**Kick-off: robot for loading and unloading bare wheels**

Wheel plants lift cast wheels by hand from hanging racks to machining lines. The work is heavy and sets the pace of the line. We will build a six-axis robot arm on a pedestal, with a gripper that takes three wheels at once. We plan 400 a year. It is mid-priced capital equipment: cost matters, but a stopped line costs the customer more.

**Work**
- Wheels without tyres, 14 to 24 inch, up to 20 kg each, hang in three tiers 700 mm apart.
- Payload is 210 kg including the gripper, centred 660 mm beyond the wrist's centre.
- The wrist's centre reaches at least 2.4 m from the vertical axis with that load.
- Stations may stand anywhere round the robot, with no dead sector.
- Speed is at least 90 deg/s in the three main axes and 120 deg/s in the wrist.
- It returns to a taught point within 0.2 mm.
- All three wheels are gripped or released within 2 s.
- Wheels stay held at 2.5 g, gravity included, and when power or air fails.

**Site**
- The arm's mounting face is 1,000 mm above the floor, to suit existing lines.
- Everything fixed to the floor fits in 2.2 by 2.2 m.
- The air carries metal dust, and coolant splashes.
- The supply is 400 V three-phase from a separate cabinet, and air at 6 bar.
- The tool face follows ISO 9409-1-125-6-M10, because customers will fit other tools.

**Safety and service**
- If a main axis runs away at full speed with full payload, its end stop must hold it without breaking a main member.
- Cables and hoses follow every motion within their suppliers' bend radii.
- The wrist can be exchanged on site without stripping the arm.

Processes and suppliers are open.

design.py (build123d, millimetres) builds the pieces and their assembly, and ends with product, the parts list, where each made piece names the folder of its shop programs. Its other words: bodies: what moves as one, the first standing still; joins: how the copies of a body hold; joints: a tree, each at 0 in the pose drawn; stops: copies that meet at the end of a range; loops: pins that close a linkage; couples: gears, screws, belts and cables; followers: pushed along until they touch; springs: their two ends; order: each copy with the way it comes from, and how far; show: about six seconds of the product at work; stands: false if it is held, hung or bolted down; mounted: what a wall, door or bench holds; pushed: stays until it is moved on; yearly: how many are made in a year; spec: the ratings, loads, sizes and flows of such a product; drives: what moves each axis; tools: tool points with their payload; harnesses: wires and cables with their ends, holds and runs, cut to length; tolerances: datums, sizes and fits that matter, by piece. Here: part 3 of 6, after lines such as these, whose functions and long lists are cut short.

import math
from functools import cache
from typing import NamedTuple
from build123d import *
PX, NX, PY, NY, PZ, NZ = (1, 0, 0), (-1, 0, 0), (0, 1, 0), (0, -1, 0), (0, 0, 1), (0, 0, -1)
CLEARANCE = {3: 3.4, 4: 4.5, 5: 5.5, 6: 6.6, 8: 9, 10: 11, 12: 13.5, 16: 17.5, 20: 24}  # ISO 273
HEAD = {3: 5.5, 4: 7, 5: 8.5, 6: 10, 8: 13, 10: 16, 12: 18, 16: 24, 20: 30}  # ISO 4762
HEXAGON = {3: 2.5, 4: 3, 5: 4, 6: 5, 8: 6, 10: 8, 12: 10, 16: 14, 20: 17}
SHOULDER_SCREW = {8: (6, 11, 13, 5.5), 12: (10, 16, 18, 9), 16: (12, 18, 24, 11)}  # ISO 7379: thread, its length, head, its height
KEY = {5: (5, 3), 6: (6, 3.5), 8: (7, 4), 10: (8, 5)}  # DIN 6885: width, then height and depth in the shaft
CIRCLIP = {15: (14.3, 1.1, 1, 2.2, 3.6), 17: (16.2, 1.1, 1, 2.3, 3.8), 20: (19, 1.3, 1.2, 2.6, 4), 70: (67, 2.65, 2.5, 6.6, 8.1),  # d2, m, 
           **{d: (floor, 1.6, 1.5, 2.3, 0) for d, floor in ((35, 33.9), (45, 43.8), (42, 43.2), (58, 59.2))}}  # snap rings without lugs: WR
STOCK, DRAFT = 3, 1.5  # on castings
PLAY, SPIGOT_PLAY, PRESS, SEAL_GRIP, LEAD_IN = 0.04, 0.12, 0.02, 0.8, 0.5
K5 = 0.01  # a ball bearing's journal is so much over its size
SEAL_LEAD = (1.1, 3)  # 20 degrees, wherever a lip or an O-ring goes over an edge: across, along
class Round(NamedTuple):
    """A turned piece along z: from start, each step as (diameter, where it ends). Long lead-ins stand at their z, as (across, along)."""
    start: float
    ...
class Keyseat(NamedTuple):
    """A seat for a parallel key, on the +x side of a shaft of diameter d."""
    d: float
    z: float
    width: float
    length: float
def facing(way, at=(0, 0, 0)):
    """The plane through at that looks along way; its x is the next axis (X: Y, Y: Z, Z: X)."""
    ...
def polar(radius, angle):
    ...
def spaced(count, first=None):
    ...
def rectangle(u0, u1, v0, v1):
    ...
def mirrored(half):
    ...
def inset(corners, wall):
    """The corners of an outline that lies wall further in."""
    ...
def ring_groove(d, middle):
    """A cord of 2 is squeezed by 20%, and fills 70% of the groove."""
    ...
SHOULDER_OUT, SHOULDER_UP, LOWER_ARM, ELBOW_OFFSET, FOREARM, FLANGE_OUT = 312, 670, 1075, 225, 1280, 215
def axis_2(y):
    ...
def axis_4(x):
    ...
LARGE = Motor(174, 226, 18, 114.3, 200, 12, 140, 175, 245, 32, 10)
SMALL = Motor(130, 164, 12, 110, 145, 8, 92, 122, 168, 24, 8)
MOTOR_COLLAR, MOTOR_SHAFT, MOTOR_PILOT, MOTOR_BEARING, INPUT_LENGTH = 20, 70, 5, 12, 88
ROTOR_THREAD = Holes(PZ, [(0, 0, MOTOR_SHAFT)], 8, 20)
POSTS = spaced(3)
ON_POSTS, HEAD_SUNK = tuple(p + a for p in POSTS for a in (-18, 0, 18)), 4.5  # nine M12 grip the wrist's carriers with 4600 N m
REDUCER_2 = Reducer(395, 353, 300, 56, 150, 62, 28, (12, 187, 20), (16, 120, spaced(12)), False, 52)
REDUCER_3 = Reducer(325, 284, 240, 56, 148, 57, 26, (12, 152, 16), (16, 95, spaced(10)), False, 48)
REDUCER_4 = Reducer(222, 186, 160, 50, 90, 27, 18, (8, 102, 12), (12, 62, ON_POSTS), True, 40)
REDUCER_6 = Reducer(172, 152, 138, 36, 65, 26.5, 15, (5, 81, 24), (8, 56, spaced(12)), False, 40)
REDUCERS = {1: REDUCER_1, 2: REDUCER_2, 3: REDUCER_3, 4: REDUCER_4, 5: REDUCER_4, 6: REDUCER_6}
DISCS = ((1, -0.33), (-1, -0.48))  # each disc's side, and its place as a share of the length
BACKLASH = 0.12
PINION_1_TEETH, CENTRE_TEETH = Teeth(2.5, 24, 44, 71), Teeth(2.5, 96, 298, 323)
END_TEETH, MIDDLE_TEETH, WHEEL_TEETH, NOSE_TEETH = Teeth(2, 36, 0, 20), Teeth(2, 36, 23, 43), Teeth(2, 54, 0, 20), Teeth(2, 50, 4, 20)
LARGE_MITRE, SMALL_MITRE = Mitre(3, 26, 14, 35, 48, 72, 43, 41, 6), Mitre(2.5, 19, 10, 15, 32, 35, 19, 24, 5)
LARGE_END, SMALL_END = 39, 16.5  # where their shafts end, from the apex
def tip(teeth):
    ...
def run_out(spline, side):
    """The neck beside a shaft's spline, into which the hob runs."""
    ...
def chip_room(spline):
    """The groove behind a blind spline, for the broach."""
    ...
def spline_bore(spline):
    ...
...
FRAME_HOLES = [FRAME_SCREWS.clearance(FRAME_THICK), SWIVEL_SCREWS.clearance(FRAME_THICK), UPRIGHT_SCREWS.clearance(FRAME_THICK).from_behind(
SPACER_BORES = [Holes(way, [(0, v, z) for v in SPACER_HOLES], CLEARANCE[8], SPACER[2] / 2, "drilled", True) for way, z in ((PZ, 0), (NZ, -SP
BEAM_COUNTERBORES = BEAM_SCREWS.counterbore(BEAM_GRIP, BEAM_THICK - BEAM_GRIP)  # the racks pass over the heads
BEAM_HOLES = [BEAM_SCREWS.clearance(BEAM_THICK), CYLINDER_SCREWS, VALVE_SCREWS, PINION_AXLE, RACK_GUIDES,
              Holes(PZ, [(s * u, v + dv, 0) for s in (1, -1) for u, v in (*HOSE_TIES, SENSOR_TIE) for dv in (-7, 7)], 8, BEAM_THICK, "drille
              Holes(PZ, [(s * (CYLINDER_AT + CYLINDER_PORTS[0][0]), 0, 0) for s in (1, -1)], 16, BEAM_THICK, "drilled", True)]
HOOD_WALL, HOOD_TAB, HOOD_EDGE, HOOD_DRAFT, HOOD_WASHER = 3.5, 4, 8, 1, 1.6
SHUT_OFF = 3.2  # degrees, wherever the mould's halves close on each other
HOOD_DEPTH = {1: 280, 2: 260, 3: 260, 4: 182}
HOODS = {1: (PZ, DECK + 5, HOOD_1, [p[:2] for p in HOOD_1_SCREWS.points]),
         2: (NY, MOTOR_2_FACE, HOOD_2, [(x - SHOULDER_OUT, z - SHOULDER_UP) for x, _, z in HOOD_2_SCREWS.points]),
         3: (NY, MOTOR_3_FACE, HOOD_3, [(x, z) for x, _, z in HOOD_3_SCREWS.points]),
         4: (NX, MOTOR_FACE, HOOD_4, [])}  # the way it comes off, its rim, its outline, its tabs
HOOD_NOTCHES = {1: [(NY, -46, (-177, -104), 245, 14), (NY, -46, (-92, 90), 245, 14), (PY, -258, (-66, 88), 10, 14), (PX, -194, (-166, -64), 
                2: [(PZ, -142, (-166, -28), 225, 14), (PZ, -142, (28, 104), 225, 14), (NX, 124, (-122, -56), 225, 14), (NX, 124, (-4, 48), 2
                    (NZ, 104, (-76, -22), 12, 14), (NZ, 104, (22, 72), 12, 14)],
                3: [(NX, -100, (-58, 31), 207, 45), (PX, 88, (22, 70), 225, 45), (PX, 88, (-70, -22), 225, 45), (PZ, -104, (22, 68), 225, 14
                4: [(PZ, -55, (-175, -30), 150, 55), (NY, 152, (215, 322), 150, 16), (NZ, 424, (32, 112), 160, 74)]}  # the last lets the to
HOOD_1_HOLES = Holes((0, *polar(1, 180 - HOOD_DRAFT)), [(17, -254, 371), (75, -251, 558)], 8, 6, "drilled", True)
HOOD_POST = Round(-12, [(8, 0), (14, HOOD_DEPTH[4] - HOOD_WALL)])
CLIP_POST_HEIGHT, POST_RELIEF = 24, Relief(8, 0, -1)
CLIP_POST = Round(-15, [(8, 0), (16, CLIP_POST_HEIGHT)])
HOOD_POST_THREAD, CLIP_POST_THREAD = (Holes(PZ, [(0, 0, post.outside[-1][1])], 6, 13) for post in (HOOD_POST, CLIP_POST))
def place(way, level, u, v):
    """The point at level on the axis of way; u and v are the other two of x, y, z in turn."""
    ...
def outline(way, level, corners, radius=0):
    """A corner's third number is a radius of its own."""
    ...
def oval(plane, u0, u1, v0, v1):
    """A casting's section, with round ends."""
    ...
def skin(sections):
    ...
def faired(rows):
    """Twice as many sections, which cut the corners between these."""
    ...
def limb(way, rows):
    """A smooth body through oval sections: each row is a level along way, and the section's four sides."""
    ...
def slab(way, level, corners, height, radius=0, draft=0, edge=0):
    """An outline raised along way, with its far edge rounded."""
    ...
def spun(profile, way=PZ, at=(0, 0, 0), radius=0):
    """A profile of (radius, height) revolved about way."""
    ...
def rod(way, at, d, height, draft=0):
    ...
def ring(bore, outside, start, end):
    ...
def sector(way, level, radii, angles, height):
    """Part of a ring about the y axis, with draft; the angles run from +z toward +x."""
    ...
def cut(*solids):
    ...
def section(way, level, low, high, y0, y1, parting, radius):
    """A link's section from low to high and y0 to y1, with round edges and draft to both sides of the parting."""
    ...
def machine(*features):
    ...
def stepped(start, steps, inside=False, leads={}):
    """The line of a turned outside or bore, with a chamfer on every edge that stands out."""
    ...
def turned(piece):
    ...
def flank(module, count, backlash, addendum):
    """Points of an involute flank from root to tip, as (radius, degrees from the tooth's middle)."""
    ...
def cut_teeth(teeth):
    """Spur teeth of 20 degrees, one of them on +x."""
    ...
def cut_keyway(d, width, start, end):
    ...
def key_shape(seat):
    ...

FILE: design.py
def make_connector_panel():
    with BuildPart() as panel:
        with BuildSketch(facing(PX, (PANEL_FACE, 0, 0))):
            add(outline(PZ, 0, inset(BOX_FACE, PANEL_MARGIN), 6))
            for at, length, _ in SOCKETS.values():
                with Locations(at):
                    RectangleRounded(SOCKET_WINDOW, length, 3, mode=Mode.SUBTRACT)
            with Locations(*AIR_INLETS, BATTERY_BOX):
                Circle(7.2, mode=Mode.SUBTRACT)
            with Locations(*[p[1:] for p in STANDOFFS]):
                Circle(CLEARANCE[3] / 2, mode=Mode.SUBTRACT)
        extrude(amount=PANEL_THICK)
        machine(PANEL_SCREWS.clearance(PANEL_THICK), BRACKET_SCREWS.clearance(PANEL_THICK), SOCKET_SCREWS, BATTERY_SCREWS)
    return panel.part


def make_encoder_board():
    with BuildPart() as board:
        with BuildSketch():
            Rectangle(*BOARD_SIZE[:2])
            with Locations(*BOARD_HOLES):
                Circle(1.6, mode=Mode.SUBTRACT)
        extrude(amount=BOARD_SIZE[2])
    return board.part


def make_guard_tube():
    with BuildPart() as tube:
        add(turned(GUARD_TUBE))
        machine(TUBE_SCREWS.clearance(8), TUBE_GROOVE)
    return tube.part


def make_centre_gear():
    with BuildPart() as gear:
        add(turned(CENTRE_GEAR))
        cut_teeth(CENTRE_TEETH)
        machine(*CENTRE_GEAR_HOLES)
    return gear.part


def make_keyed_gear(blank, teeth, key):
    with BuildPart() as gear:
        add(turned(blank))
        cut_teeth(teeth)
        cut_keyway(round(min(blank.inside)[0]), key, blank.start, blank.inside[-1][1])
    return gear.part


# ================================================================ turret
def column(rows, wall=0):
    return skin([outline(PZ, z, inset([(back, y0), (front, y2), (front, y3), (back, y1)], wall), radius - wall) for z, back, front, y0, y1, y2, y3, radius in rows])


def dome():
    with BuildPart() as part:
        with BuildSketch(Plane.XZ):
            with BuildLine():
                ThreePointArc(*DOME)
                Polyline(DOME[-1], (0, DECK), (0, SKIRT_Z), (SKIRT_R, SKIRT_Z), DOME[0])
            make_face()
        revolve(axis=Axis.Z)
    return part.part


def buffer_block(seat):
    plane = Plane(seat)
    out = plane.y_dir * math.copysign(1, plane.y_dir.dot(plane.origin - Vector(axis_2(0))))
    corners = [(*tuple(plane.origin + plane.z_dir * a + out * b)[::2], radius) for a, b, radius in BUFFER_BLOCK]
    with BuildPart() as block:
        add(slab(PY, 0, corners, STOP_Y + BLOCK_HALF, 0, 1, 7))
        cut(rod(PY, axis_2(0), 2 * SHOULDER_R + 8, 2 * BLOCK_HALF, -10))
        add(slab(NY, 0, corners, BLOCK_HALF - STOP_Y, 0, 1, 7))
    return block.part

def turret_outside():
    with BuildPart() as body:
        add(slab(NY, WEB_Y, NEAR_WEB, WEB_THICK))
        fillet(body.edges().filter_by(Plane.XZ), 9)
        add(dome())
        add(skin([oval(Plane((0, y, z), PX, (0, *polar(1, slope))), x0, x1, -thick / 2, thick / 2) for y, z, slope, x0, x1, thick in faired(faired(WING_ROWS))]))
        add(slab(PZ, 270, PLINTH, DECK + 1 - 270, 0, 3, 12))
        for member in (limb(PZ, LEG_ROWS), limb(PX, BEAM_ROWS), column(COLUMN_ROWS), spun(SHOULDER_DRUM, PY, axis_2(0), 5)):
            add(member)
        add([Pos(axis_2(0)) * sector(NY, -50, COLLAR, arc, 56) for arc in COLLAR_ARCS])
        add(slab(PZ, SKIRT_LUG_Z[0], SKIRT_LUG, SKIRT_LUG_Z[1] - SKIRT_LUG_Z[0], 9, edge=8))
        add(Rot(0, 0, RATING_PAD_ANGLE) * RATING_PAD * slab(PZ, -22, rectangle(-46, 46, -27, 27), 22, 10, edge=4))
        for way, at in TRUNNION_FACES:
            add(spun(rectangle(0, TRUNNION_BULB, -CHEEK_THICK, STOCK), way, at, 16))
        add([buffer_block(seat) for seat in BUFFER_SEATS])
        add(rod(PZ, (0, 0, DECK - 1), 200, 20, 40))
        add(rod(PZ, (*MOTOR_1[:2], DECK - 1), 140, MOTOR_1[2] + STOCK - DECK + 1))
        for holes, d, stock in ((MOTOR_1_SCREWS, 32, STOCK), (HOOD_1_SCREWS, 22, 0), *[(h, 28, 0) for h in TURRET_CLIPS]):
            for p in holes.lifted(stock):
                add(rod(NZ, p, d, p.Z - DECK + 15))
        add([rod(NX, p, 40, 18, 25) for p in RIB_HOLES.lifted(-18)])
    return body.part


def turret_room():
    with BuildPart() as room:
        add(column(COLUMN_ROWS[:4], COLUMN_WALL))  # open to the skirt's inside, from where its core is held
        cut(rod(NZ, (0, 0, DECK), 432, 80), rod(PZ, (0, 0, 270), 700, 26), rod(PY, axis_2(-150), 2 * SHOULDER_R + 10, 300))
        add(spun([(0, 225), (272, 225), (268, 266), (242, 304), (222, 322), (204, 322), (204, 271), (192, 271), (192, CARRIER_1 - STOCK),
                  (150, CARRIER_1 - STOCK), (149, 314), (132, 327), (72, 327), (72, 343), (52, 343), (52, 356), (47, 356), (47, 375), (0, 375)]))
        add(limb(PZ, LEG_ROOM))
        add(spun([(0, 270), (37, 270), (37, 350), (54, 358), (54, 380), (0, 380)], PZ, (*MOTOR_1[:2], 0)))
        add(spun([(0, 20), (174, 20), (173, -37), (162, -37), (160, -60), (54, -60), (54, -110), (0, -110)], PY, axis_2(0)))
        add([rod(PZ, p, 28, 30) for p in CARRIER_1_SCREWS.lifted(CARRIER_1_GRIP + STOCK)])
    return room.part


def make_turret():
    with BuildPart() as turret:
        add(turret_outside())
        cut(turret_room())
        machine(*TURRET_CUTS, *TURRET_BACK_BORES, *TURRET_JIG)
    return turret.part


# ================================================================ lower arm
def barrel(radius, y0, y1, parting, edge):
    slope = math.tan(math.radians(DRAFT))
    inner, outer = radius - (parting - y0) * slope, radius - (y1 - parting) * slope
    return [(0, y0), (inner - 4, y0), (inner, y0 + 4), (radius, parting), (outer, y1 - edge), (outer - edge, y1), (0, y1)]


def arm_rib(back, front):
    """It follows the arm's outer side, and runs out into it at both ends."""
    rows = [(z, outer + rise) for (z, *_, outer), rise in zip(ARM_ROWS[1:6], (-4, 14, 14, 14, -4))]
    with BuildPart() as rib:
        loft([outline(PZ, z, [(back - 2, y - 30), (back + 1, y), (front - 1, y), (front + 2, y - 30)], 3) for z, y in rows])
    return rib.part


def lower_arm_outside():
    ear = [(-CRANK - 52, -38), (-CRANK - 52, 38), (-90, 190), (-90, -165)]
    with BuildPart() as body:
        loft([section(PZ, *row, ARM_PARTING, ARM_EDGE) for row in ARM_ROWS])
        add(spun(barrel(SHOULDER_R + 3, ARM_INNER, HUB_OUTER, ARM_PARTING, 14), PY))
        add(spun(barrel(ELBOW_R + 2, HEAD_INNER, HEAD_OUTER, ARM_PARTING, 14), PY, (0, 0, LOWER_ARM)))
        add(slab(PY, ARM_PARTING, ear, EAR_OUTER + STOCK - ARM_PARTING, 45, DRAFT))
        add(slab(NY, ARM_PARTING, ear, 103, 45, DRAFT, 8))
        with Locations(Rot(0, STOP_LUG, 0) * Pos(0, 0, STOP_RADIUS)):
            add(slab(NY, 84, rectangle(-LUG_HALF, LUG_HALF, -28, 28), 128, 10, 1, 6))
            add(loft([outline(PY, 84, rectangle(-60, 60, -26, 26), 10), outline(PY, 40, rectangle(-32, 32, -24, 24), 8)], mode=Mode.PRIVATE))
        add(Pos(0, 0, LOWER_ARM) * sector(NY, 170, *ARM_STOP, 45))
        add([arm_rib(*rib) for rib in ARM_RIBS])
        add(slab(NZ, 10 - SHOULDER_R, rectangle(-22, 22, ARM_PARTING - 14, ARM_PARTING + 14), 13))  # where the gate is cut off
        for holes in ARM_CLIPS:
            add(rod(PY, holes.lifted(-24)[0], 56, 24, 25))
        for x, z in CORE_HOLES:
            inner = next(a[3] + (b[3] - a[3]) * (z - a[0]) / (b[0] - a[0]) for a, b in zip(ARM_ROWS, ARM_ROWS[1:]) if z < b[0])
            add(rod(NY, (x, inner + 18, z), CORE_HOLE_D + 28, 25 if inner < HEAD_INNER else 22, 12))  # the upper rim is lower, to clear the elbow
    return body.part


def lower_arm_room():
    w = ARM_WALL
    with BuildPart() as room:
        loft([section(PZ, z, back + w + 1, front - w, inner + w, outer - w, ARM_PARTING, ARM_EDGE - w) for z, back, front, inner, outer in ARM_ROWS])
        cut(rod(PY, (8, 0, 0), 400, 400),
            spun([(0, 0), (166, 0), (166, 400), (0, 400)], PY, (0, 0, LOWER_ARM)), slab(PZ, 0, rectangle(-300, 300, 0, 400), 135))
        for holes in ARM_CLIPS:
            cut(rod(NY, holes.points[0], 30, 30))
        cut(Rot(0, STOP_LUG, 0) * Pos(0, 0, STOP_RADIUS) * slab(PX, -58, mirrored([(50, 24), (320, 6)]), 170))  # the stop lug runs on as a wall across the arm
        cut(Pos(0, 0, LOWER_ARM) * sector(PY, 160, (150, 196), (165, 195), 36))
        for x, z in CORE_HOLES:
            add(rod(NY, (x, ARM_PARTING, z), CORE_HOLE_D + 6, 180, DRAFT))
    return room.part


def lower_arm_pockets():
    """The recesses of both hubs."""
    with BuildPart() as pockets:
        for z, unit, face, outer in ((0, REDUCER_2, CARRIER_2, 143), (LOWER_ARM, REDUCER_3, CARRIER_3, 118)):
            nose, spigot, plate = unit.case / 2 + 4, unit.carrier / 2 - STOCK, face + HUB_PLATE + STOCK
            add(spun([(0, face - 50), (nose + 2, face - 50), (nose, face - 7), (spigot + 0.2, face - 7), (spigot, face - STOCK),
                      (outer - 45, face - STOCK), (outer - 50, face + 2), (0, face + 2)], PY, (0, 0, z)))
            add(spun([(0, plate - 8), (outer - 50, plate - 8), (outer - 42, plate), (outer - 6, plate), (outer, plate + 6), (outer + 6, 330), (0, 330)], PY, (0, 0, z)))
        add(rod(NY, (18, 330, 0), 344, 190, DRAFT))
    return pockets.part


def eye_slot():
    with BuildPart() as slot:
        add(slab(PY, BALANCER_Y - SLOT / 2, [(-330, -230), (-135, -230), (-135, 60), (-200, 160), (-330, 160)], SLOT))
        cut(rod(PY, (0, 0, 0), 2 * (CRANK - EYE_R - 10), 300))
        cut(*[rod((0, s, 0), (-CRANK, BALANCER_Y - s * SLOT / 2, 0), 65, STOCK + 1) for s in (-1, 1)])
    return slot.part


def make_lower_arm():
    with BuildPart() as arm:
        add(lower_arm_outside())
        for hollow in (lower_arm_room(), lower_arm_pockets(), eye_slot()):
            cut(hollow)
        machine(*ARM_CUTS, *EYE_FACES, *ARM_MARKS)
    return arm.part


# ================================================================ balancer
def balancer_can_outside():
    with BuildPart() as body:
        add(spun(CAN, PX, radius=2.5))
        for way in (PY, NY):
            add(rod(way, Vector(way) * 110, 104, CAN_SIDE + STOCK - 110, 8))
            add(slab(way, 0, CAN_PAD, 30, 6, DRAFT, 4))
    return body.part


def balancer_can_room():
    back, neck, mouth = CAN_BACK + 20, CAN_FRONT - MOUTH_DEPTH, CAN_MOUTH / 2 - STOCK
    return spun([(0, CAN_BACK), (CAN_HOLE / 2, CAN_BACK), (CAN_HOLE / 2, back), (CAN_BORE - 8, back), (CAN_BORE, back + 8),
                 (CAN_BORE, neck), (mouth, neck + 4), (mouth, CAN_FRONT + 20), (0, CAN_FRONT + 20)], PX)


def make_balancer_can():
    with BuildPart() as can:
        add(balancer_can_outside())
        cut(balancer_can_room())
        machine(*CAN_CUTS, CAN_LID_SCREWS, CAN_EYE)
    return can.part


def make_balancer_lid():
    with BuildPart() as lid:
        add(rod(NX, (CAN_BACK + 8, 0, 0), CAN_LID, CAN_LID_THICK))
        machine(CAN_LID_SCREWS.clearance(CAN_LID_THICK))
    return lid.part


def make_turned(piece, *holes):
    """Rod, piston, pins, posts, sleeves, caps, flange and adapter: a turned body with its holes."""
    with BuildPart() as part:
        add(turned(piece))
        machine(*holes)
    return part.part


def rod_eye_outline():
    with BuildSketch(Plane.XY.offset(-EYE_WIDTH / 2)) as sketch:
        Circle(EYE_R)
        Polygon(*rectangle(-EYE_SHANK, 0, -26, 26), align=None)
        fillet([v for v in sketch.vertices() if -EYE_SHANK < v.X < 0], 20)
    return sketch.sketch


def make_rod_eye():
    with BuildPart() as eye:
        extrude(rod_eye_outline(), EYE_WIDTH)
        machine(EYE_BORE, EYE_THREAD)
    return eye.part


def make_spring(wire, outside, coils):
    with BuildPart() as spring:
        add(ring(outside - 2 * wire, outside, 0, SPRING_FITTED))
    return spring.part


# ================================================================ elbow and forearm
def elbow_lug():
    """Its outline at the foot: each flank is a buffer's seat."""
    down = (ELBOW_LUG_Y[0] - ELBOW_BUFFER_Y) / math.cos(math.radians(DRAFT))
    return [tuple((seat * Pos(out, -s * down)).position)[::2] for s, seat in zip((-1, 1), ELBOW_BUFFER_SEATS) for out in ELBOW_LUG_SPAN[::s]]


def elbow_housing_outside():
    with BuildPart() as body:
        loft([section(PX, *row[:5], 0, row[5]) for row in HOUSING_ROWS])
        add(spun([(0, -22), (117, -22), (118, 0), (118, 20), (ELBOW_R, 58), (ELBOW_R - 2, CASE_3 + STOCK), (0, CASE_3 + STOCK)], PY))
        cut(slab(NY, -22, MOTOR_3_BAY, 130, 30, -DRAFT))
        add(slab(PX, GEAR_FACE - STOCK, GEAR_CASE, 112, 20, edge=14))
        add(spun([(0, NOSE - 42), (116, NOSE - 42), (NOSE_R, NOSE - 30), (NOSE_R, NOSE + STOCK), (0, NOSE + STOCK)], PX, axis_4(0)))
        add([rod(NY, (0, -21, 0), 140, 7, 5), slab(PY, 0, PAD, 44, 22, DRAFT, 8), slab(PY, ELBOW_LUG_Y[0], elbow_lug(), ELBOW_LUG_Y[1] - ELBOW_LUG_Y[0], 6, DRAFT)])
        add([rod(NY, p, 44, 20, 20) for p in SIDE_BOSSES.lifted(-20)])
        add([rod(h.way, h.lifted(-depth)[0], 26 + depth * 0.7, depth, 20) for h, depth in zip([NOSE_CLIP, BELLY_POST, *HOUSING_NIPPLES, HOUSING_DRAINS[0]], (24, 13, 9, 9, 9))])
        for holes, d in ((MOTOR_3_SCREWS, 33), (HOOD_3_SCREWS, 24)):
            for p in holes.lifted(MOTOR_3_FACE):
                add(rod(NY, p, d, STOCK - MOTOR_3_FACE, DRAFT))
    return body.part


def elbow_housing_room():
    with BuildPart() as room:
        loft([section(PX, *row[:5], 0, row[5]) for row in HOUSING_ROOM])
        cut(spun([(0, -40), (114, -40), (114, 19), (146, BACK_3), (168, 70), (168, 130), (0, 130)], PY), slab(NY, -4, inset(MOTOR_3_BAY, -HOUSING_WALL), 150, 40))
        cut(rod(PX, axis_4(20), 150, 20, 45), slab(PY, 80, inset(elbow_lug(), -4), 40, 8), *[rod(PY, p, 44, 34, 10) for p in SIDE_BOSSES.points])
        add(rod(PX, axis_4(NOSE - 20), 194, 40))
        add(spun([(0, 0), (47, 0), (47, 20), (37, 22), (37, 44), (0, 44)], PX, axis_4(0)))
        with BuildSketch(facing(PX, (GEAR_FACE - 20, 0, 0))) as gears:
            Polygon(*inset(GEAR_CASE, HOUSING_WALL), align=None)
            with Locations(*[p[1:] for p in PLATE_SCREWS.points + PLATE_DOWELS.points]):
                Circle(13, mode=Mode.SUBTRACT)
            with Locations(*[(p.Y, p.Z) for p in WRIST_MOTOR.values()]):
                Circle(tip(END_TEETH) / 2 + 5)
        extrude(gears.sketch, 92)
        add([rod(PX, (0, p.Y, p.Z), 30, 14, 10) for p in WRIST_MOTOR.values()])
        add(spun([(0, -40), (54, -40), (54, -14), (92, 20), (127, BACK_3 - 2), (130, SEAT_3 + STOCK), (139, SEAT_3 + STOCK), (139, 130), (0, 130)], PY))
    return room.part


def make_elbow_housing():
    with BuildPart() as housing:
        add(elbow_housing_outside())
        cut(elbow_housing_room())
        machine(*HOUSING_CUTS, *HOUSING_JIG)
    return housing.part


def make_motor_plate():
    with BuildPart() as plate:
        add(slab(NX, GEAR_FACE, MOTOR_PLATE, PLATE_THICK, HOOD_EDGE + 4))
        machine(*MOTOR_PLATE_CUTS, PLATE_CLIP)
    return plate.part


def make_outlet_bracket():
    t, (x0, x1), (y0, y1), (low, high) = OUTLET_THICK, OUTLET_X, OUTLET_Y, OUTLET_Z
    with BuildPart() as bracket:
        add(slab(PZ, low, [(x1, y0), (x0, y0, 2 * t), (x0, y1), (x0 + t, y1), (x0 + t, y0 - t, t), (x1, y0 - t)], high - low))
        machine(OUTLET_SCREWS.clearance(t), OUTLETS)
    return bracket.part


def forearm_outside():
    flange = NOSE + FOREARM_FLANGE + STOCK
    with BuildPart() as body:
        add(spun([(0, NOSE - 11), (103, NOSE - 11), (103, NOSE - STOCK), (NOSE_R + STOCK, NOSE - STOCK), (NOSE_R + STOCK, flange), *FOREARM_TUBE, (0, CASE_4 + STOCK)]))
        add([rod(holes.way, p, 48, 22, 25) for holes in (FOREARM_POSTS, SIDE_POST) for p in holes.lifted(-22)])
    return body.part


def forearm_room():
    return spun([(0, NOSE - 30), (88, NOSE - 30), (88, NOSE + 15), (98, NOSE + 50), (98, 600), (102, SEAL_WALL - 46), (85, SEAL_WALL - 6), (85, SEAL_WALL), (90, GREASE_WAY),
                 (90, CASE_4 + 20), (0, CASE_4 + 20)])


def make_forearm():
    flange = NOSE + FOREARM_FLANGE
    with BuildPart() as arm:
        add(forearm_outside())
        cut(forearm_room())
        cut(spun([(0, NOSE - 20), (0, FOREARM_SPIGOT.start), *stepped(*FOREARM_SPIGOT[:2])[:-2], (NOSE_R, flange), (150, flange), (150, NOSE - 20)]), ring(220, 300, flange, flange + 5),
            ring(0, 280, CASE_4, CASE_4 + 5))
        cut(spun([(0, FOREARM_BORE.start + LEAD_IN), *stepped(FOREARM_BORE.start, FOREARM_BORE.inside, True, FOREARM_BORE.funnels)[1:], (0, CASE_4)]))
        machine(CASE_4_SCREWS, FOREARM_HOLES, FOREARM_POSTS, SIDE_POST, FOREARM_MARK, FOREARM_INLET)
    return arm.part


def make_shaft(piece, seats, grooves):
    with BuildPart() as shaft:
        add(turned(piece))
        machine(*grooves)
        cut(*[key_shape(seat) for seat in seats])
    return shaft.part


def spline_outline(spline):
    """The section of a broached spline."""
    side = flank(spline.module, spline.count, BACKLASH / 3, 1.25)[-3:]
    return [polar(r, a + s * h) for a in spaced(spline.count, 0) for s in (-1, 1) for r, h in side[::-s]]


def make_splined_shaft(piece, spline, side, seats, features):
    """The hob runs out to that side of the spline."""
    with BuildPart() as shaft:
        add(make_shaft(piece, seats, [run_out(spline, side), *features]))
        cut_teeth(spline)
    return shaft.part


def make_socket_shaft(piece, spline, seats, features):
    with BuildPart() as shaft:
        add(make_shaft(piece, seats, [chip_room(spline), *features]))
        cut(slab(PZ, spline.start, spline_outline(spline), piece.outside[-1][1] - spline.start))
    return shaft.part


def make_hub_gear(n):
    with BuildPart() as gear:
        add(turned(WHEELS[n]))
        cut_teeth(WHEEL_RIMS[n])
        machine(*WHEEL_GROOVES[n], *HUB_PINS[n])
    return gear.part


def make_conduit_rail():
    with BuildPart() as rail:
        with BuildSketch():
            SlotCenterPoint((RAIL_SPAN / 2, 0), (RAIL_SPAN, 0), RAIL_WIDTH)
            with Locations((0, 0), (RAIL_SPAN, 0)):
                Circle(CLEARANCE[6] / 2, mode=Mode.SUBTRACT)
        extrude(amount=RAIL_THICK)
    return rail.part


# ================================================================ wrist
def wrist_body_outside():
    with BuildPart() as body:
        add(spun([(0, -BARREL_HALF - 7), (BARREL_R, -BARREL_HALF - 7), (BARREL_R, BARREL_HALF - 6), (BARREL_R - 6, BARREL_HALF), (0, BARREL_HALF)], PY))
        add(spun([(0, CARRIER_4 - 7), (92, CARRIER_4 - 7), (92, -174), (42, -140), (0, -140)], PX))
        loft([Rot(90, 0, 0) * section(PX, x, -far, near, -high, high, 0, edge) for x, near, far, high, edge in NECK_ROWS], ruled=True)
    return body.part


def wrist_body_room():
    with BuildPart() as room:
        add(spun([(0, -80), (50, -80), (50, 44), (24.5, 44), (24.5, 80), (0, 80)], PY))
        add(spun([(0, -215), (44, -215), (44, -180), (34, -172), (24, -172), (24, -70), (30, -70), (31, -58), (44, -46), (44, -20), (43, -20), (43, 26), (45.5, 32), (45.5, 100), (0, 100)], PX))
    return room.part


def make_wrist_body():
    with BuildPart() as body:
        add(wrist_body_outside())
        cut(wrist_body_room())
        machine(*WRIST_BODY_CUTS, *WRIST_BODY_MARKS, *WRIST_WAYS)
    return body.part

def egg_section(x, half):
    with BuildSketch(facing(PX, (x, 0, 0))) as sketch:
        with BuildLine():
            add(Edge.make_spline(half, [PY, NY], parameters=EDGE_STEPS, scale=False))
            mirror(about=Plane.XZ)
        make_face()
    return sketch.sketch


def neck_ways(reach=200):
    """The neck's room at each end of axis 5, and over the ring's rear."""
    (angle, aside), (start, end) = SADDLE_FLANK, RING_RAMP
    thin, deep = RING_FACE + RING_THICK, -NECK_NEAR - NECK_GAP
    rear = [(-reach, thin), (start, thin, RAMP_BLEND), (end, deep, RAMP_BLEND), (end + 15, deep), (-reach, reach)]
    return [*[Rot(0, -s * angle, 0) * slab(PX, -reach, rectangle(deep, reach, -s * aside, s * reach), 2 * reach, SADDLE_BLEND) for s in (-1, 1)],
            slab(PZ, -reach, rear, 2 * reach)]


def ring_arm():
    """The ring that carries reducer 5 runs on, like a drop, into the gear case."""
    front = Vector(NOSE_JOINT + STOCK, NOSE_HALF)
    touch = polar(RING_R, math.degrees(math.atan2(front.Y, front.X) + math.acos(RING_R / front.length)))
    corners = mirrored([touch, (front.X, front.Y)])
    with BuildPart() as arm:
        with BuildSketch(Plane.XZ.offset(-ARM_TOP)):
            with BuildLine():
                Polyline(*corners)
                ThreePointArc(corners[0], (-RING_R, 0), corners[-1])
            make_face()
        extrude(amount=ARM_TOP - RING_FACE + STOCK)
        cut(*neck_ways())
        fillet(arm.edges().sort_by_distance((-RING_R, RING_FACE + RING_THICK, 0))[0], RING_EDGE)  # the whole rim
        add(rod(PY, (0, ARM_TOP, 0), 2 * SADDLE_R, SADDLE_END - ARM_TOP) - neck_ways())
        cut(rod(PY, (0, RING_FACE - STOCK, 0), 2 * (BARREL_R + NECK_GAP), SADDLE_END - RING_FACE + STOCK))
    return arm.part


def tilt_housing_outside():
    with BuildPart() as body:
        with BuildSketch():
            with BuildLine():
                ThreePointArc(*LOBE)
                Polyline(LOBE[-1], (0, LOBE[-1][1]), (0, LOBE[0][1]), LOBE[0])
            make_face()
        revolve(axis=Axis.Y)
        add(limb(PX, LOBE_ROWS))
        add(skin([egg_section(x, [(y * wide, z * high) for y, z in NOSE_EDGE]) for x, wide, high in CASE_ROWS]))
        add(ring_arm())
    return body.part


def tilt_housing_room():
    with BuildPart() as room:
        add(rod(NY, (0, RING_FACE + RING_THICK + 1 - STOCK, 0), REDUCER_4.case - 2 * STOCK, 40))
        add(spun([(0, 50), (24.5, 50), (24.5, 72), (38, 72), (38, 126), (32, 132), (32, 160), (0, 160)], PY))
        add(rod(PX, (20, SIDE, 0), 46, 100))
        add([rod(PX, (GEAR_FLOOR, y, 0), tip(NOSE_TEETH) + 7, 30) for y in (0, SIDE)])
    return room.part


def make_tilt_housing():
    with BuildPart() as housing:
        add(tilt_housing_outside())
        cut(tilt_housing_room())
        machine(*TILT_CUTS, TILT_MARK)
    return housing.part


def wrist_nose_outside():
    """A bell, from the egg of the joint to the round of reducer 6."""
    edge, least = [Vector(p) for p in NOSE_EDGE], BELL_ROWS[0][1]
    with BuildPart() as body:
        loft([egg_section(x, [tuple(p.normalized() * (radius + share * (p.length - least)))[:2] for p in edge]) for x, radius, share in BELL_ROWS])
        add(rod(PX, TORQUE_THREAD.lifted(-20)[0], 34, 20, 10))
        cut(rod(NX, (CASE_6 + STOCK, 0, 0), REDUCER_6.case - 4, 23, DRAFT))
    return body.part


def make_wrist_nose():
    with BuildPart() as nose:
        add(wrist_nose_outside())
        machine(*NOSE_CUTS, NOSE_UNDERCUT, NOSE_DRAIN, NOSE_INLET, NOSE_MARK, TORQUE_THREAD)
    return nose.part


# ================================================================ hoods
def hood_outside(n):
    way, level, corners, tabs = HOODS[n]
    with BuildPart() as hood:
        add(slab(way, level, corners, HOOD_DEPTH[n], HOOD_EDGE + 4, HOOD_DRAFT, HOOD_EDGE - 2))
        for u, v in tabs:
            add(slab(way, level, rectangle(u - 17, u + 17, v - 17, v + 17), HOOD_TAB, 8, 2))
    return hood.part


def make_hood(n):
    way, level, corners, tabs = HOODS[n]
    with BuildPart() as hood:
        add(hood_outside(n))
        cut(slab(way, level, inset(corners, HOOD_WALL), HOOD_DEPTH[n] - HOOD_WALL, HOOD_EDGE + 4 - HOOD_WALL, HOOD_DRAFT, 2.5))
        cut(*[rod(way, place(way, level, *tab), CLEARANCE[6], HOOD_TAB) for tab in tabs], *hood_openings(n))
    return hood.part


def hood_notch(n, across, level, span, height, depth):
    """Open to the rim and tapered, so that the mould's halves shut off on it; it is cut from level along across."""
    way, rim, *_ = HOODS[n]
    out, (a, b), lean = sum(way), span, (1 + height) * math.tan(math.radians(SHUT_OFF))
    corners = [(a, rim - out), (a + lean, rim + out * height), (b - lean, rim + out * height), (b, rim - out)]
    along, side = (next(k for k in range(3) if found(k)) for found in (lambda k: way[k], lambda k: not way[k] and not across[k]))
    return slab(across, level, [c[::-1] if along < side else c for c in corners], depth)


def hood_openings(n):
    """Hood 4 also clears the elbow's hub and its stop."""
    notches = [hood_notch(n, *notch) for notch in HOOD_NOTCHES[n]]
    if n < 4:
        return notches
    return [spun([(0, -300), (140, -300), (140, -60), (155, -20), (180, 40), (180, 100), (202, 118), (202, 200), (0, 200)], PY), *notches,
            *[rod(NX, p, CLEARANCE[6], HOOD_DEPTH[4]) for p in HOOD_POSTS.points]]


# ================================================================ gripper
def make_gripper_plate():
    with BuildPart() as plate:
        with BuildSketch(Plane.XY.offset(FRAME_AT)):
            RectangleRounded(FRAME_WIDTH, FRAME_HEIGHT, 10)
            with Locations((0, WINDOW_AT), (0, -WINDOW_AT)):
                RectangleRounded(*WINDOW, 15, mode=Mode.SUBTRACT)
            Circle(50, mode=Mode.SUBTRACT)
            with PolarLocations(0, 2):
                add(outline(PZ, 0, mirrored(WAIST), 15), mode=Mode.SUBTRACT)
        extrude(amount=FRAME_THICK)
        machine(*FRAME_HOLES)
    return plate.part


def upright_section():
    """Outline and voids of a slotted profile."""
    half, (mouth, lip, wide, deep) = PROFILE / 2, PROFILE_SLOT
    slot = [(half, -mouth / 2), (half - lip, -mouth / 2), (half - lip, -wide / 2), (half - lip - deep, -wide / 2)]
    side = mirrored([(half, 2 - half), *slot])
    corner = [(13, 37), (13, 24), (24, 24), (24, 13), (37, 13), (37, 37)]

    def quarters(points):
        return [[(u * c - v * s, u * s + v * c) for u, v in points] for c, s in ((1, 0), (0, 1), (-1, 0), (0, -1))]

    return sum(quarters(side), []), [rectangle(-21, 21, -21, 21), *quarters(corner)]


def make_upright():
    rim, voids = upright_section()
    with BuildPart() as upright:
        add(slab(PZ, -UPRIGHT_LENGTH / 2, rim, UPRIGHT_LENGTH))
        cut(*[slab(PZ, -UPRIGHT_LENGTH / 2, void, UPRIGHT_LENGTH) for void in voids])
    return upright.part


def make_beam_spacer():
    with BuildPart() as spacer:
        Box(*SPACER, align=(Align.CENTER, Align.CENTER, Align.MAX))
        machine(*SPACER_BORES)
    return spacer.part


def make_beam():
    with BuildPart() as beam:
        Box(BEAM_LENGTH, BEAM_HEIGHT, BEAM_THICK, align=(Align.CENTER, Align.CENTER, Align.MAX))
        machine(*BEAM_HOLES, BEAM_COUNTERBORES)
    return beam.part


def jaw_windows():
    with BuildSketch() as windows:
        Circle(JAW_RING[0])
        Circle(JAW_HUB, mode=Mode.SUBTRACT)
        for angle in (-ROLLER_ANGLE, 0, ROLLER_ANGLE, 180):
            Rectangle(JAW_RING[1], JAW_SPOKE, rotation=angle, align=(Align.MIN, Align.CENTER), mode=Mode.SUBTRACT)
        fillet(windows.vertices(), 5)
    return windows.sketch


def make_jaw():
    with BuildPart() as jaw:
        with BuildSketch(Plane.XY.offset(-JAW_THICK / 2)):
            add(outline(PZ, 0, JAW_HANGER))
            with Locations(*[(p.X, p.Y) for p in ROLLER_HOLES.points]):
                Circle(JAW_BOSS)
            with Locations(JAW_CENTRE):
                Circle(JAW_RING[1])
                add(jaw_windows(), mode=Mode.SUBTRACT)
        extrude(amount=JAW_THICK)
        machine(*JAW_HOLES)
    return jaw.part


def make_guide_frame():
    (start, end), (thick, width), half = GUIDE_FRAME, GUIDE_BAR, CYLINDER[1] / 2
    with BuildPart() as frame:
        with BuildSketch(Plane.XY.offset((CYLINDER[2] - width) / 2)):
            for out, mode in ((thick, Mode.ADD), (0, Mode.SUBTRACT)):
                add(outline(PZ, 0, [(start, -half - out), *[(end + out, s * (half + out), GUIDE_BEND + out) for s in (-1, 1)], (start, half + out)]), mode=mode)
        extrude(amount=width)
        machine(*[holes.clearance(thick) for holes in GUIDE_FRAME_SCREWS])
    return frame.part


def make_swivel_tail():
    with BuildPart() as tail:
        add(slab(NZ, STATOR_BLOCK_Z[0], TAIL, TAIL_THICK, 8))
        machine(TAIL_SCREWS.clearance(TAIL_THICK), TAIL_CLIP)
    return tail.part


def make_rack():
    m, slope = JAW_TEETH.module, math.tan(math.radians(20))
    side = [(math.pi * m / 4 + BACKLASH / 2 - depth * slope, RACK_LINE + depth) for depth in (-1.1 * m, 1.25 * m)]
    gap = slab(NZ, 0, side + [(-u, v) for u, v in reversed(side)], RACK_THICK)
    with BuildPart() as rack:
        add(slab(NZ, 0, rectangle(*RACK_ENDS, RACK_LINE - m, RACK_BACK), RACK_THICK))
        cut(*[Pos(k * math.pi * m, 0) * gap for k in RACK_GAPS])
        machine(RACK_SCREWS)
    return rack.part


def make_jaw_pinion():
    with BuildPart() as pinion:
        add(turned(JAW_PINION))
        cut_teeth(JAW_TEETH)
    return pinion.part


def make_roller():
    with BuildPart() as roller:
        add(spun([(ROLLER_BORE / 2, 0), *ROLLER, (ROLLER_BORE / 2, ROLLER_LENGTH)]))
    return roller.part


# ================================================================ the pieces of these families
def make_turret_pinion():
    return make_keyed_gear(PINION_1, PINION_1_TEETH, LARGE.key)


def make_turret_hood():
    with BuildPart() as hood:
        add(make_hood(1))
        machine(HOOD_1_HOLES)
    return hood.part


def make_shoulder_hood():
    return make_hood(2)


def make_buffer():
    return make_turned(BUFFER, BUFFER_HOLE)


def make_elbow_buffer():
    return make_turned(ELBOW_BUFFER, ELBOW_BUFFER_HOLE)


def make_balancer_cap():
    return make_turned(CAN_CAP, CAP_HOLES, *CAP_TRACKS)


def make_balancer_rod():
    return make_turned(ROD, ROD_RELIEF)


def make_piston():
    return make_turned(PISTON, *PISTON_TRACKS)


def make_rod_pin():
    return make_turned(ROD_PIN, PIN_HOLES, *ROD_PIN_WAYS)


def make_trunnion_pin():
    return make_turned(TRUNNION_PIN, PIN_HOLES, *TRUNNION_WAYS)


def make_outer_spring():
    return make_spring(*SPRINGS["Outer spring"])


def make_middle_spring():
    return make_spring(*SPRINGS["Middle spring"])


def make_inner_spring():
    return make_spring(*SPRINGS["Inner spring"])


def make_elbow_hood():
    return make_hood(3)


def make_wrist_motor_hood():
    return make_hood(4)


def make_hood_post():
    return make_turned(HOOD_POST, HOOD_POST_THREAD, POST_RELIEF)


def make_end_pinion():
    return make_keyed_gear(END_PINION, END_TEETH, SMALL.key)


def make_middle_pinion():
    return make_keyed_gear(MIDDLE_PINION, MIDDLE_TEETH, SMALL.key)


def make_outer_shaft_gear():
    return make_hub_gear(4)


def make_middle_shaft_gear():
    return make_hub_gear(5)


def make_inner_shaft_gear():
    return make_keyed_gear(WHEELS[6], WHEEL_RIMS[6], 5)


def make_outer_shaft():
    return make_splined_shaft(OUTER_SHAFT, SPLINES[4], -1, [], TUBE_PINS[4])


def make_middle_shaft():
    return make_socket_shaft(MIDDLE_SHAFT, SPLINES[5], [], TUBE_PINS[5])


def make_inner_shaft():
    return make_socket_shaft(INNER_SHAFT, SPLINES[6], INNER_KEYS, INNER_GROOVES)


def make_middle_steady():
    return make_turned(STEADIES[5])


def make_inner_steady():
    return make_turned(STEADIES[6])


def make_seal_plate():
    return make_turned(SEAL_PLATE, SEAL_PLATE_GROOVE, *SEAL_PLATE_HOLES)


def make_clip_post():
    return make_turned(CLIP_POST, CLIP_POST_THREAD, POST_RELIEF)


def make_middle_stub():
    return make_splined_shaft(MIDDLE_STUB, STUB_SPLINES[5], 1, STUB_KEYS[5], STUB_GROOVES[5])


def make_inner_stub():
    return make_splined_shaft(INNER_STUB, STUB_SPLINES[6], 1, STUB_KEYS[6], STUB_GROOVES[6])


def make_cross_shaft():
    return make_shaft(CROSS_SHAFT, CROSS_KEYS, CROSS_GROOVES)


def make_side_shaft():
    return make_shaft(SIDE_SHAFT, SIDE_KEYS, SIDE_GROOVES)


def make_nose_gear():
    return make_keyed_gear(NOSE_GEAR, NOSE_TEETH, 5)


def make_wrist_lid():
    return make_turned(WRIST_LID, LID_HOLES, LID_GROOVE, LID_PORT)


def make_wrist_cap():
    return make_turned(WRIST_CAP, WRIST_CAP_HOLES, CAP_NIPPLE)


def make_tool_flange():
    return make_turned(TOOL_FLANGE, *FLANGE_HOLES, FLANGE_MARK, *FLANGE_WAYS)


def make_torque_pin():
    return make_turned(TORQUE_PIN, TORQUE_RELIEF, TORQUE_BAR)


def make_gripper_adapter():
    return make_turned(ADAPTER, *ADAPTER_HOLES)


# ================================================================ bought units
def octagon(across, start, end):
    return slab(PZ, start, [polar(across / 2 / math.cos(math.pi / 8), a) for a in spaced(8)], end - start, 4)


def motor_sockets(motor):
    """The mouths of the power and the encoder socket."""
    return (motor.square / 2 + 12, 0, 20 - motor.stator), (motor.square / 2 + 4, 0, -motor.brake - 14)


def motor_bearings(motor):
    """Where the front and the rear bearing sit."""
    return [Pos(0, 0, z) for z in (-2 - MOTOR_BEARING, 1 - motor.stator)]


def make_motor_bearing(motor):
    return make_ring(motor.shaft + 8, 2 * motor.shaft + 4 - PLAY, MOTOR_BEARING)


@cache
def make_motor_stator(motor):
    half = motor.square / 2
    with BuildPart() as stator:
        add(slab(NZ, 0, rectangle(-half, half, -half, half), motor.flange))
        add(rod(NZ, (0, 0, 0), motor.corners, motor.flange), mode=Mode.INTERSECT)
        add([octagon(motor.square - 4, -motor.stator, -motor.flange), turned(Round(-1, [(motor.pilot - PLAY, MOTOR_PILOT)])), rod(NX, motor_sockets(motor)[0], 26, 20)])
        cut(rod(NZ, (0, 0, MOTOR_PILOT), motor.shaft + 8, motor.length), ring(0, 0.56 * motor.square, 15 - motor.stator, -motor.flange - 6))
        cut(*[at * ring(0, 2 * motor.shaft + 4, 0, MOTOR_BEARING) for at in motor_bearings(motor)])
        machine(motor_holes(motor, NZ, (0, 0, 0), 0).clearance(motor.flange))
    return stator.part


@cache
def make_motor_rotor(motor):
    with BuildPart() as rotor:
        add(turned(Round(20 - motor.length, [(12, -motor.brake), (motor.shaft + 8 - PLAY, 16 - motor.stator), (0.56 * motor.square - 2, -motor.flange - 10),
                                             (motor.shaft + 8 - PLAY, MOTOR_COLLAR), (motor.shaft, MOTOR_SHAFT)])))
        add(ring(0, 0.62 * motor.square, -motor.stator - 10, -motor.stator - 4))  # brake disc
        add(key_shape(Keyseat(motor.shaft, 45, motor.key, 40)))
        machine(ROTOR_THREAD)
    return rotor.part

@cache
def make_motor_brake(motor):
    with BuildPart() as brake:
        add(octagon(motor.square - 6, -motor.brake, -motor.stator))
        cut(ring(0, motor.shaft + 10, -motor.brake, -motor.stator), ring(0, 0.62 * motor.square + 4, -motor.stator - 10.2, -motor.stator - 3.8))
    return brake.part


@cache
def make_motor_encoder(motor):
    with BuildPart() as encoder:
        add(octagon(motor.square - 20, -motor.length, -motor.brake))
        chamfer(encoder.faces().sort_by(Axis.Z)[0].edges(), 3)
        add(rod(NX, motor_sockets(motor)[1], 18, 20))
        cut(ring(0, 13, 18 - motor.length, -motor.brake), ring(70, motor.square - 30, 5 - motor.length, -motor.brake))
    return encoder.part


def crank_places(unit):
    return [Pos(*polar((unit.carrier + unit.hollow) / 4, a)) for a in spaced(3, 0)]


def eccentricity(unit):
    return unit.carrier / 160


def posts(unit, start, end, room=0):
    radius, width, half = (unit.carrier_screws[1], 20, 18) if unit.through else ((unit.carrier + unit.hollow) / 4, (unit.carrier - unit.hollow) / 5, 14)
    with BuildPart() as part:
        with BuildSketch(Plane.XY.offset(start)):
            for a in POSTS:
                SlotArc(Edge.make_circle(radius, start_angle=a - half, end_angle=a + half), width + 2 * room)
        extrude(amount=end - start)
    return part.part


def race(unit):
    return (unit.carrier + unit.case) / 2


def o_ring_at(unit):
    return -unit.nose - unit.flange - 7


@cache
def make_reducer_case(unit):
    n = unit.length
    with BuildPart() as case:
        add(turned(Round(-0.86 * n, [(unit.case - SPIGOT_PLAY, -unit.nose - unit.flange), (unit.outside, -unit.nose), (unit.case - SPIGOT_PLAY, -0.1 * n)],
                         [(race(unit), -0.62 * n), (unit.carrier + 1, -0.32 * n), (race(unit), -0.1 * n)])))
        with BuildSketch(Plane.XY.offset(-0.6 * n)):
            with PolarLocations(unit.carrier / 2 + 0.5, unit.pins, 1):
                Circle(unit.carrier / 80)
        extrude(amount=0.26 * n)
        machine(ring_groove(unit.case, o_ring_at(unit)))
        machine(case_holes(unit, PZ, (0, 0, -unit.nose - unit.flange), 0).clearance(unit.flange))
    return case.part


@cache
def make_reducer_carrier(unit):
    n = unit.length
    with BuildPart() as carrier:
        add([turned(Round(start, [(unit.carrier - PLAY, end)], [(unit.hollow, end)])) for start, end in ((-0.3 * n, 0), (-0.85 * n, -0.64 * n))])
        add(posts(unit, -0.64 * n, -0.3 * n))
        cut(*[at * ring(0, 0.09 * unit.carrier, -n, -0.2 * n) for at in crank_places(unit)])
        cut(*[Pos(*polar(unit.hollow / 2 + 7, a)) * ring(0, 7, -n, 0) for a in POSTS])  # grease passes here as through the open crank bearings
        screws = carrier_holes(unit)._replace(through=True)
        if unit.through:
            machine(screws._replace(way=NZ).clearance(n), screws._replace(way=NZ).counterbore(0.85 * n - HEAD_SUNK, HEAD_SUNK))
        else:
            machine(screws)
    return carrier.part


@cache
def make_reducer_crank(unit):
    """With its planet gear."""
    n, e = unit.length, eccentricity(unit)
    with BuildPart() as crank:
        add(ring(0, 0.09 * unit.carrier - PLAY, -0.9 * n, -0.2 * n))
        add(ring(0, (unit.carrier - unit.hollow) / 2 + 3.4, 1 - n, -0.87 * n))
        add([Pos(s * e, 0) * ring(0, 0.12 * unit.carrier - PLAY, (z - 0.13) * n, z * n) for s, z in DISCS])
    return crank.part


@cache
def make_reducer_disc(unit):
    """Lobes."""
    e = eccentricity(unit)
    with BuildPart() as disc:
        add(ring(unit.hollow + 2 * e + 2, unit.carrier * 39 / 40 - 2 * e, -0.13 * unit.length, 0))
        cut(posts(unit, -unit.length, 0, e + 0.5), *[at * ring(0, 0.12 * unit.carrier, -unit.length, 0) for at in crank_places(unit)])
    return disc.part


def make_reducer_bearing(unit):
    return make_ring(unit.carrier, race(unit), 0.15 * unit.length)


def make_reducer_seal(unit):
    return make_lip_seal(unit.carrier, race(unit), 0.06 * unit.length)


def make_o_ring(bore):
    """As it lies in its groove, for a bore of that diameter."""
    with BuildPart() as part:
        Torus(bore / 2 - 0.6, 1)
    return part.part


def make_reducer_o_ring(unit):
    return make_o_ring(unit.case)


def make_circlip(d):
    floor, _, thick, wide, lug = CIRCLIP[d]
    r = floor / 2 - wide * (floor > d)
    with BuildPart() as clip:
        with BuildSketch():
            if lug:
                with Locations((0, 0.2 * wide)):
                    Circle(r + 0.8 * wide)
                Rectangle(2.6 * lug, r + lug, align=(Align.CENTER, Align.MAX))
                Circle(r + lug - 0.1, mode=Mode.INTERSECT)
                with Locations(*[(s * 0.88 * lug, -math.sqrt((r + lug / 2) ** 2 - (0.88 * lug) ** 2)) for s in (-1, 1)]):
                    Circle(0.21 * lug, mode=Mode.SUBTRACT)
            else:
                Circle(r + wide)
            Circle(r, mode=Mode.SUBTRACT)
            Rectangle(0.9 * (lug or wide), d, align=(Align.CENTER, Align.MAX), mode=Mode.SUBTRACT)
        extrude(amount=thick)
    return clip.part


def make_reducer_input(n):
    """The input gear that comes with reducer n."""
    unit = REDUCERS[n]
    d, back, journal = unit.hollow - 4, -unit.length, unit.hollow - PLAY
    shaft = [(d, 0.8 * back), (journal, 0.68 * back), (d, 0.26 * back), (journal, 0.14 * back)]
    with BuildPart() as part:
        if n == 1:
            top = CENTRE_TEETH.start - CARRIER_1
            add(turned(Round(back, [*shaft, (d, 3), (180, top)], [(96, top - 5), (110, top)])))
            cut(*[rod(NZ, (p.X, p.Y, top), GEAR_SCREWS.d, GEAR_SCREWS.depth) for p in GEAR_SCREWS.points])
        elif n in (2, 3):
            start = (MOTOR_2_FACE - CARRIER_2 if n == 2 else MOTOR_3_FACE - CARRIER_3) + MOTOR_COLLAR
            add(turned(Round(start, [(d, start + INPUT_LENGTH)], [(LARGE.shaft, start + 52), (CLEARANCE[8], start + INPUT_LENGTH)])))
            cut_keyway(LARGE.shaft, LARGE.key, start, start + 52)
        elif n == 4:
            start, seal = (z - FOREARM - CARRIER_4 for z in (MOUTHS[4], STUB_SEAL_AT))
            located = [(d, 0.865 * back), (54, 0.85 * back - 0.1), *shaft, (d + 3, 0.1), (54, 3)]  # between two collars on the carrier
            add(turned(Round(start, [(68, back - 2), *located], [(spline_bore(SPLINES[4]), seal - 1), (47, seal + 7), (38, 3)], {start: SEAL_LEAD}, {start: FUNNELS[4]})))
            cut(slab(PZ, start, spline_outline(SPLINES[4]), SPLINES[4].end + 3 - MOUTHS[4]))
        elif n == 5:
            add(turned(Round(back - 11, [(15 + K5, back - 2), (20, back), *shaft[:3], (journal, BARREL_HALF - LARGE_MITRE.back), (LARGE_MITRE.bore, BARREL_HALF - LARGE_END)])))
            add(Pos(0, 0, BARREL_HALF) * key_shape(*STUB_KEYS[5]))
        else:
            hub = NOSE_BEARING - CARRIER_6
            add(turned(Round(hub - NOSE_TEETH.end, [(20, hub), (25 + K5, hub + 9), (29, back - 2), *shaft])))
            add(key_shape(Keyseat(20, hub - 8.5, 5, 12)))
        if n in INPUT_GROOVES:
            machine(INPUT_GROOVES[n])
    return part.part


def mitre_tooth(gear, scale):
    """A tooth's section square to the pitch cone, at scale times the cone's length."""
    pitch, count = gear.module * gear.count / 2, gear.count * math.sqrt(2)
    side = flank(gear.module, count, 0.25, 1)
    plane = Plane((pitch * scale, 0, pitch * scale), x_dir=(1, 0, -1), z_dir=(1, 0, 1))
    with BuildSketch(plane) as tooth:
        with BuildLine():
            left, right = ([(Vector(polar(r, s * h)) - Vector(gear.module * count / 2, 0)) * scale for r, h in side[-3:]] for s in (-1, 1))
            sunk = Vector(-gear.module * scale, 0)
            ThreePointArc(*left)
            ThreePointArc(*right)
            Line(left[-1], right[-1])
            Polyline(left[0], left[0] + sunk, right[0] + sunk, right[0])
        make_face()
    return tooth.sketch


@cache
def make_mitre_gear(gear):
    pitch, root = gear.module * gear.count / 2, 1.25 * gear.module / math.sqrt(2)
    toe = 1 - gear.face / (pitch * math.sqrt(2))
    r, z, bore = pitch - root, pitch + root, (gear.bore - PRESS) / 2
    *_, wide, lug = CIRCLIP[gear.bore]
    with BuildPart() as part:
        add(spun([(bore, gear.recess), (bore + (lug or 2 * wide) + 0.4, gear.recess), (r * toe - 2, z * toe + 0.3), (r * toe, z * toe), (r, z), (r - 3, z + 3), (gear.hub / 2, z + 3),
                  (gear.hub / 2, gear.back - 5), (gear.boss / 2, gear.back - 5), (gear.boss / 2, gear.back), (bore, gear.back)]))
        tooth = loft([mitre_tooth(gear, toe + 0.01), mitre_tooth(gear, 0.99)], mode=Mode.PRIVATE)
        add([Rot(0, 0, a) * tooth for a in spaced(gear.count, 0)])
        cut_keyway(gear.bore, gear.key, 0, gear.back)
    return part.part


@cache
def make_ring(bore, outside, width):
    """A bearing's ring, a needle cup, a bush or a washer."""
    with BuildPart() as part:
        add(ring(bore, outside, 0, width))
    return part.part


@cache
def make_lip_seal(bore, outside, width):
    r, h = (bore - SEAL_GRIP) / 2, (outside - bore + 1.25 * SEAL_GRIP) / 2
    with BuildPart() as seal:
        add(spun([(r + a * h, b * width) for a, b in ((1, 0), (1, 1), (0.75, 1), (0.72, 0.3), (0.3, 0.3), (0.3, 0.95), (0, 0.72), (0.2, 0))]))
    return seal.part


def make_end_cover():
    with BuildPart() as cover:
        add(turned(Round(0, [(PORT_D + SEAL_GRIP / 4, 10)], [(PORT_D - 6, 7.5), (0, 10)])))
    return cover.part


def hexagon(across, start, end):
    return slab(PZ, start, [polar(across / math.sqrt(3), a) for a in spaced(6, 0)], end - start)


@cache
def make_cap_screw(d, length):
    with BuildPart() as screw:
        add(spun([(0, -length), (d / 2 - 0.4, -length), (d / 2, 0.4 - length), (d / 2, 0), (HEAD[d] / 2, 0), (HEAD[d] / 2, 0.9 * d), (HEAD[d] / 2 - 0.1 * d, d), (0, d)]))
        cut(hexagon(HEXAGON[d], 0.45 * d, d))
    return screw.part


@cache
def make_key(width, length):
    with BuildPart() as key:
        with BuildSketch():
            SlotOverall(length, width)
        extrude(amount=KEY[width][0])
        chamfer(key.edges().filter_by(Plane.XY), 0.3)
    return key.part


def make_tool_dowel():
    """The adapter's spigot centres the tool; this pin's diamond head only stops it from turning."""
    r = TOOL_DOWEL.d / 2
    with BuildPart() as pin:
        with BuildSketch(Plane.XY.offset(1)):
            Circle(r)
            Polygon(*[(s * x, s * y) for s in (1, -1) for x, y in ((DIAMOND_LAND / 2, -r), (r - 1.2, 0), (DIAMOND_LAND / 2, r))], align=None, mode=Mode.INTERSECT)
        extrude(amount=DIAMOND_HEAD)
        add([ring(0, 7, 0, 1), ring(0, TOOL_DOWEL.d + PRESS, -TOOL_DOWEL.d, 0)])
    return pin.part


def make_anchor(grip):
    with BuildPart() as anchor:
        add([ring(0, 24, -grip, 34), ring(0, 44, 0, 4), hexagon(36, 4, 25)])
    return anchor.part


def make_rod_nut():
    with BuildPart() as nut:
        add(hexagon(36, 0, 21.5))
        cut(ring(0, 24, 0, 21.5))
    return nut.part


@cache
def make_slot_nut(d):
    with BuildPart() as nut:
        add(slab(NZ, 0, rectangle(-9.5, 9.5, -11, 11), 9))
        cut(ring(0, d, -9, 0))
    return nut.part


def make_shoulder_screw(d, length):
    thread, threaded, head, high = SHOULDER_SCREW[d]
    with BuildPart() as screw:
        add(turned(Round(-threaded, [(thread, 0), (d - PLAY, length), (head, length + high)])))
        cut(hexagon(d / 2, length + 0.4 * high, length + high))
    return screw.part


def make_earth_screw():
    with BuildPart() as screw:
        add([make_cap_screw(6, 16), ring(0, 11, -LOCK_WASHER, 0)])
    return screw.part


def make_grease_plug():
    with BuildPart() as plug:
        add([ring(0, 8, -9, 0), ring(0, 14, 0, 1), hexagon(13, 1, 6.3)])
    return plug.part


def make_grease_nipple():
    with BuildPart() as nipple:
        add([ring(0, 8, -6, 0), hexagon(11, 0, 4), spun([(0, 4), (3, 4), (2.2, 8), (3.3, 10), (2, 13), (0, 13)])])
    return nipple.part


@cache
def make_clip(d):
    """A rubber-lined P-clip: its screw at the origin, the bundle along y."""
    with BuildPart() as clip:
        add([rod(PY, clip_centre(d) - Vector(0, 10, 0), d + 6, 20), slab(PZ, 0, rectangle(clip_centre(d).X, 9, -10, 10), 4)])
        cut(rod(PY, clip_centre(d) - Vector(0, 10, 0), d, 20), ring(0, CLEARANCE[6], 0, 4))
    return clip.part


def clip_centre(d):
    return Vector(-d / 2 - 12, 0, d / 2 + 3.5)


def make_panel_socket(kind):
    _, length, pitch = SOCKETS[kind]
    insert, body, flange = length / 2 - 1, pitch / 2 - 7, pitch / 2 + 5
    with BuildPart() as socket:
        add([slab(PZ, 0, rectangle(-22, 22, -flange, flange), 4, 4), slab(PZ, 4, rectangle(-21, 21, -body, body), 22, 4), slab(NZ, 0, rectangle(-17, 17, -insert, insert), 14, 3)])
        cut(*[rod(PZ, (u / 2, v / 2, 0), CLEARANCE[4], 4) for u, v in rectangle(-SOCKET_ACROSS, SOCKET_ACROSS, -pitch, pitch)])
    return socket.part
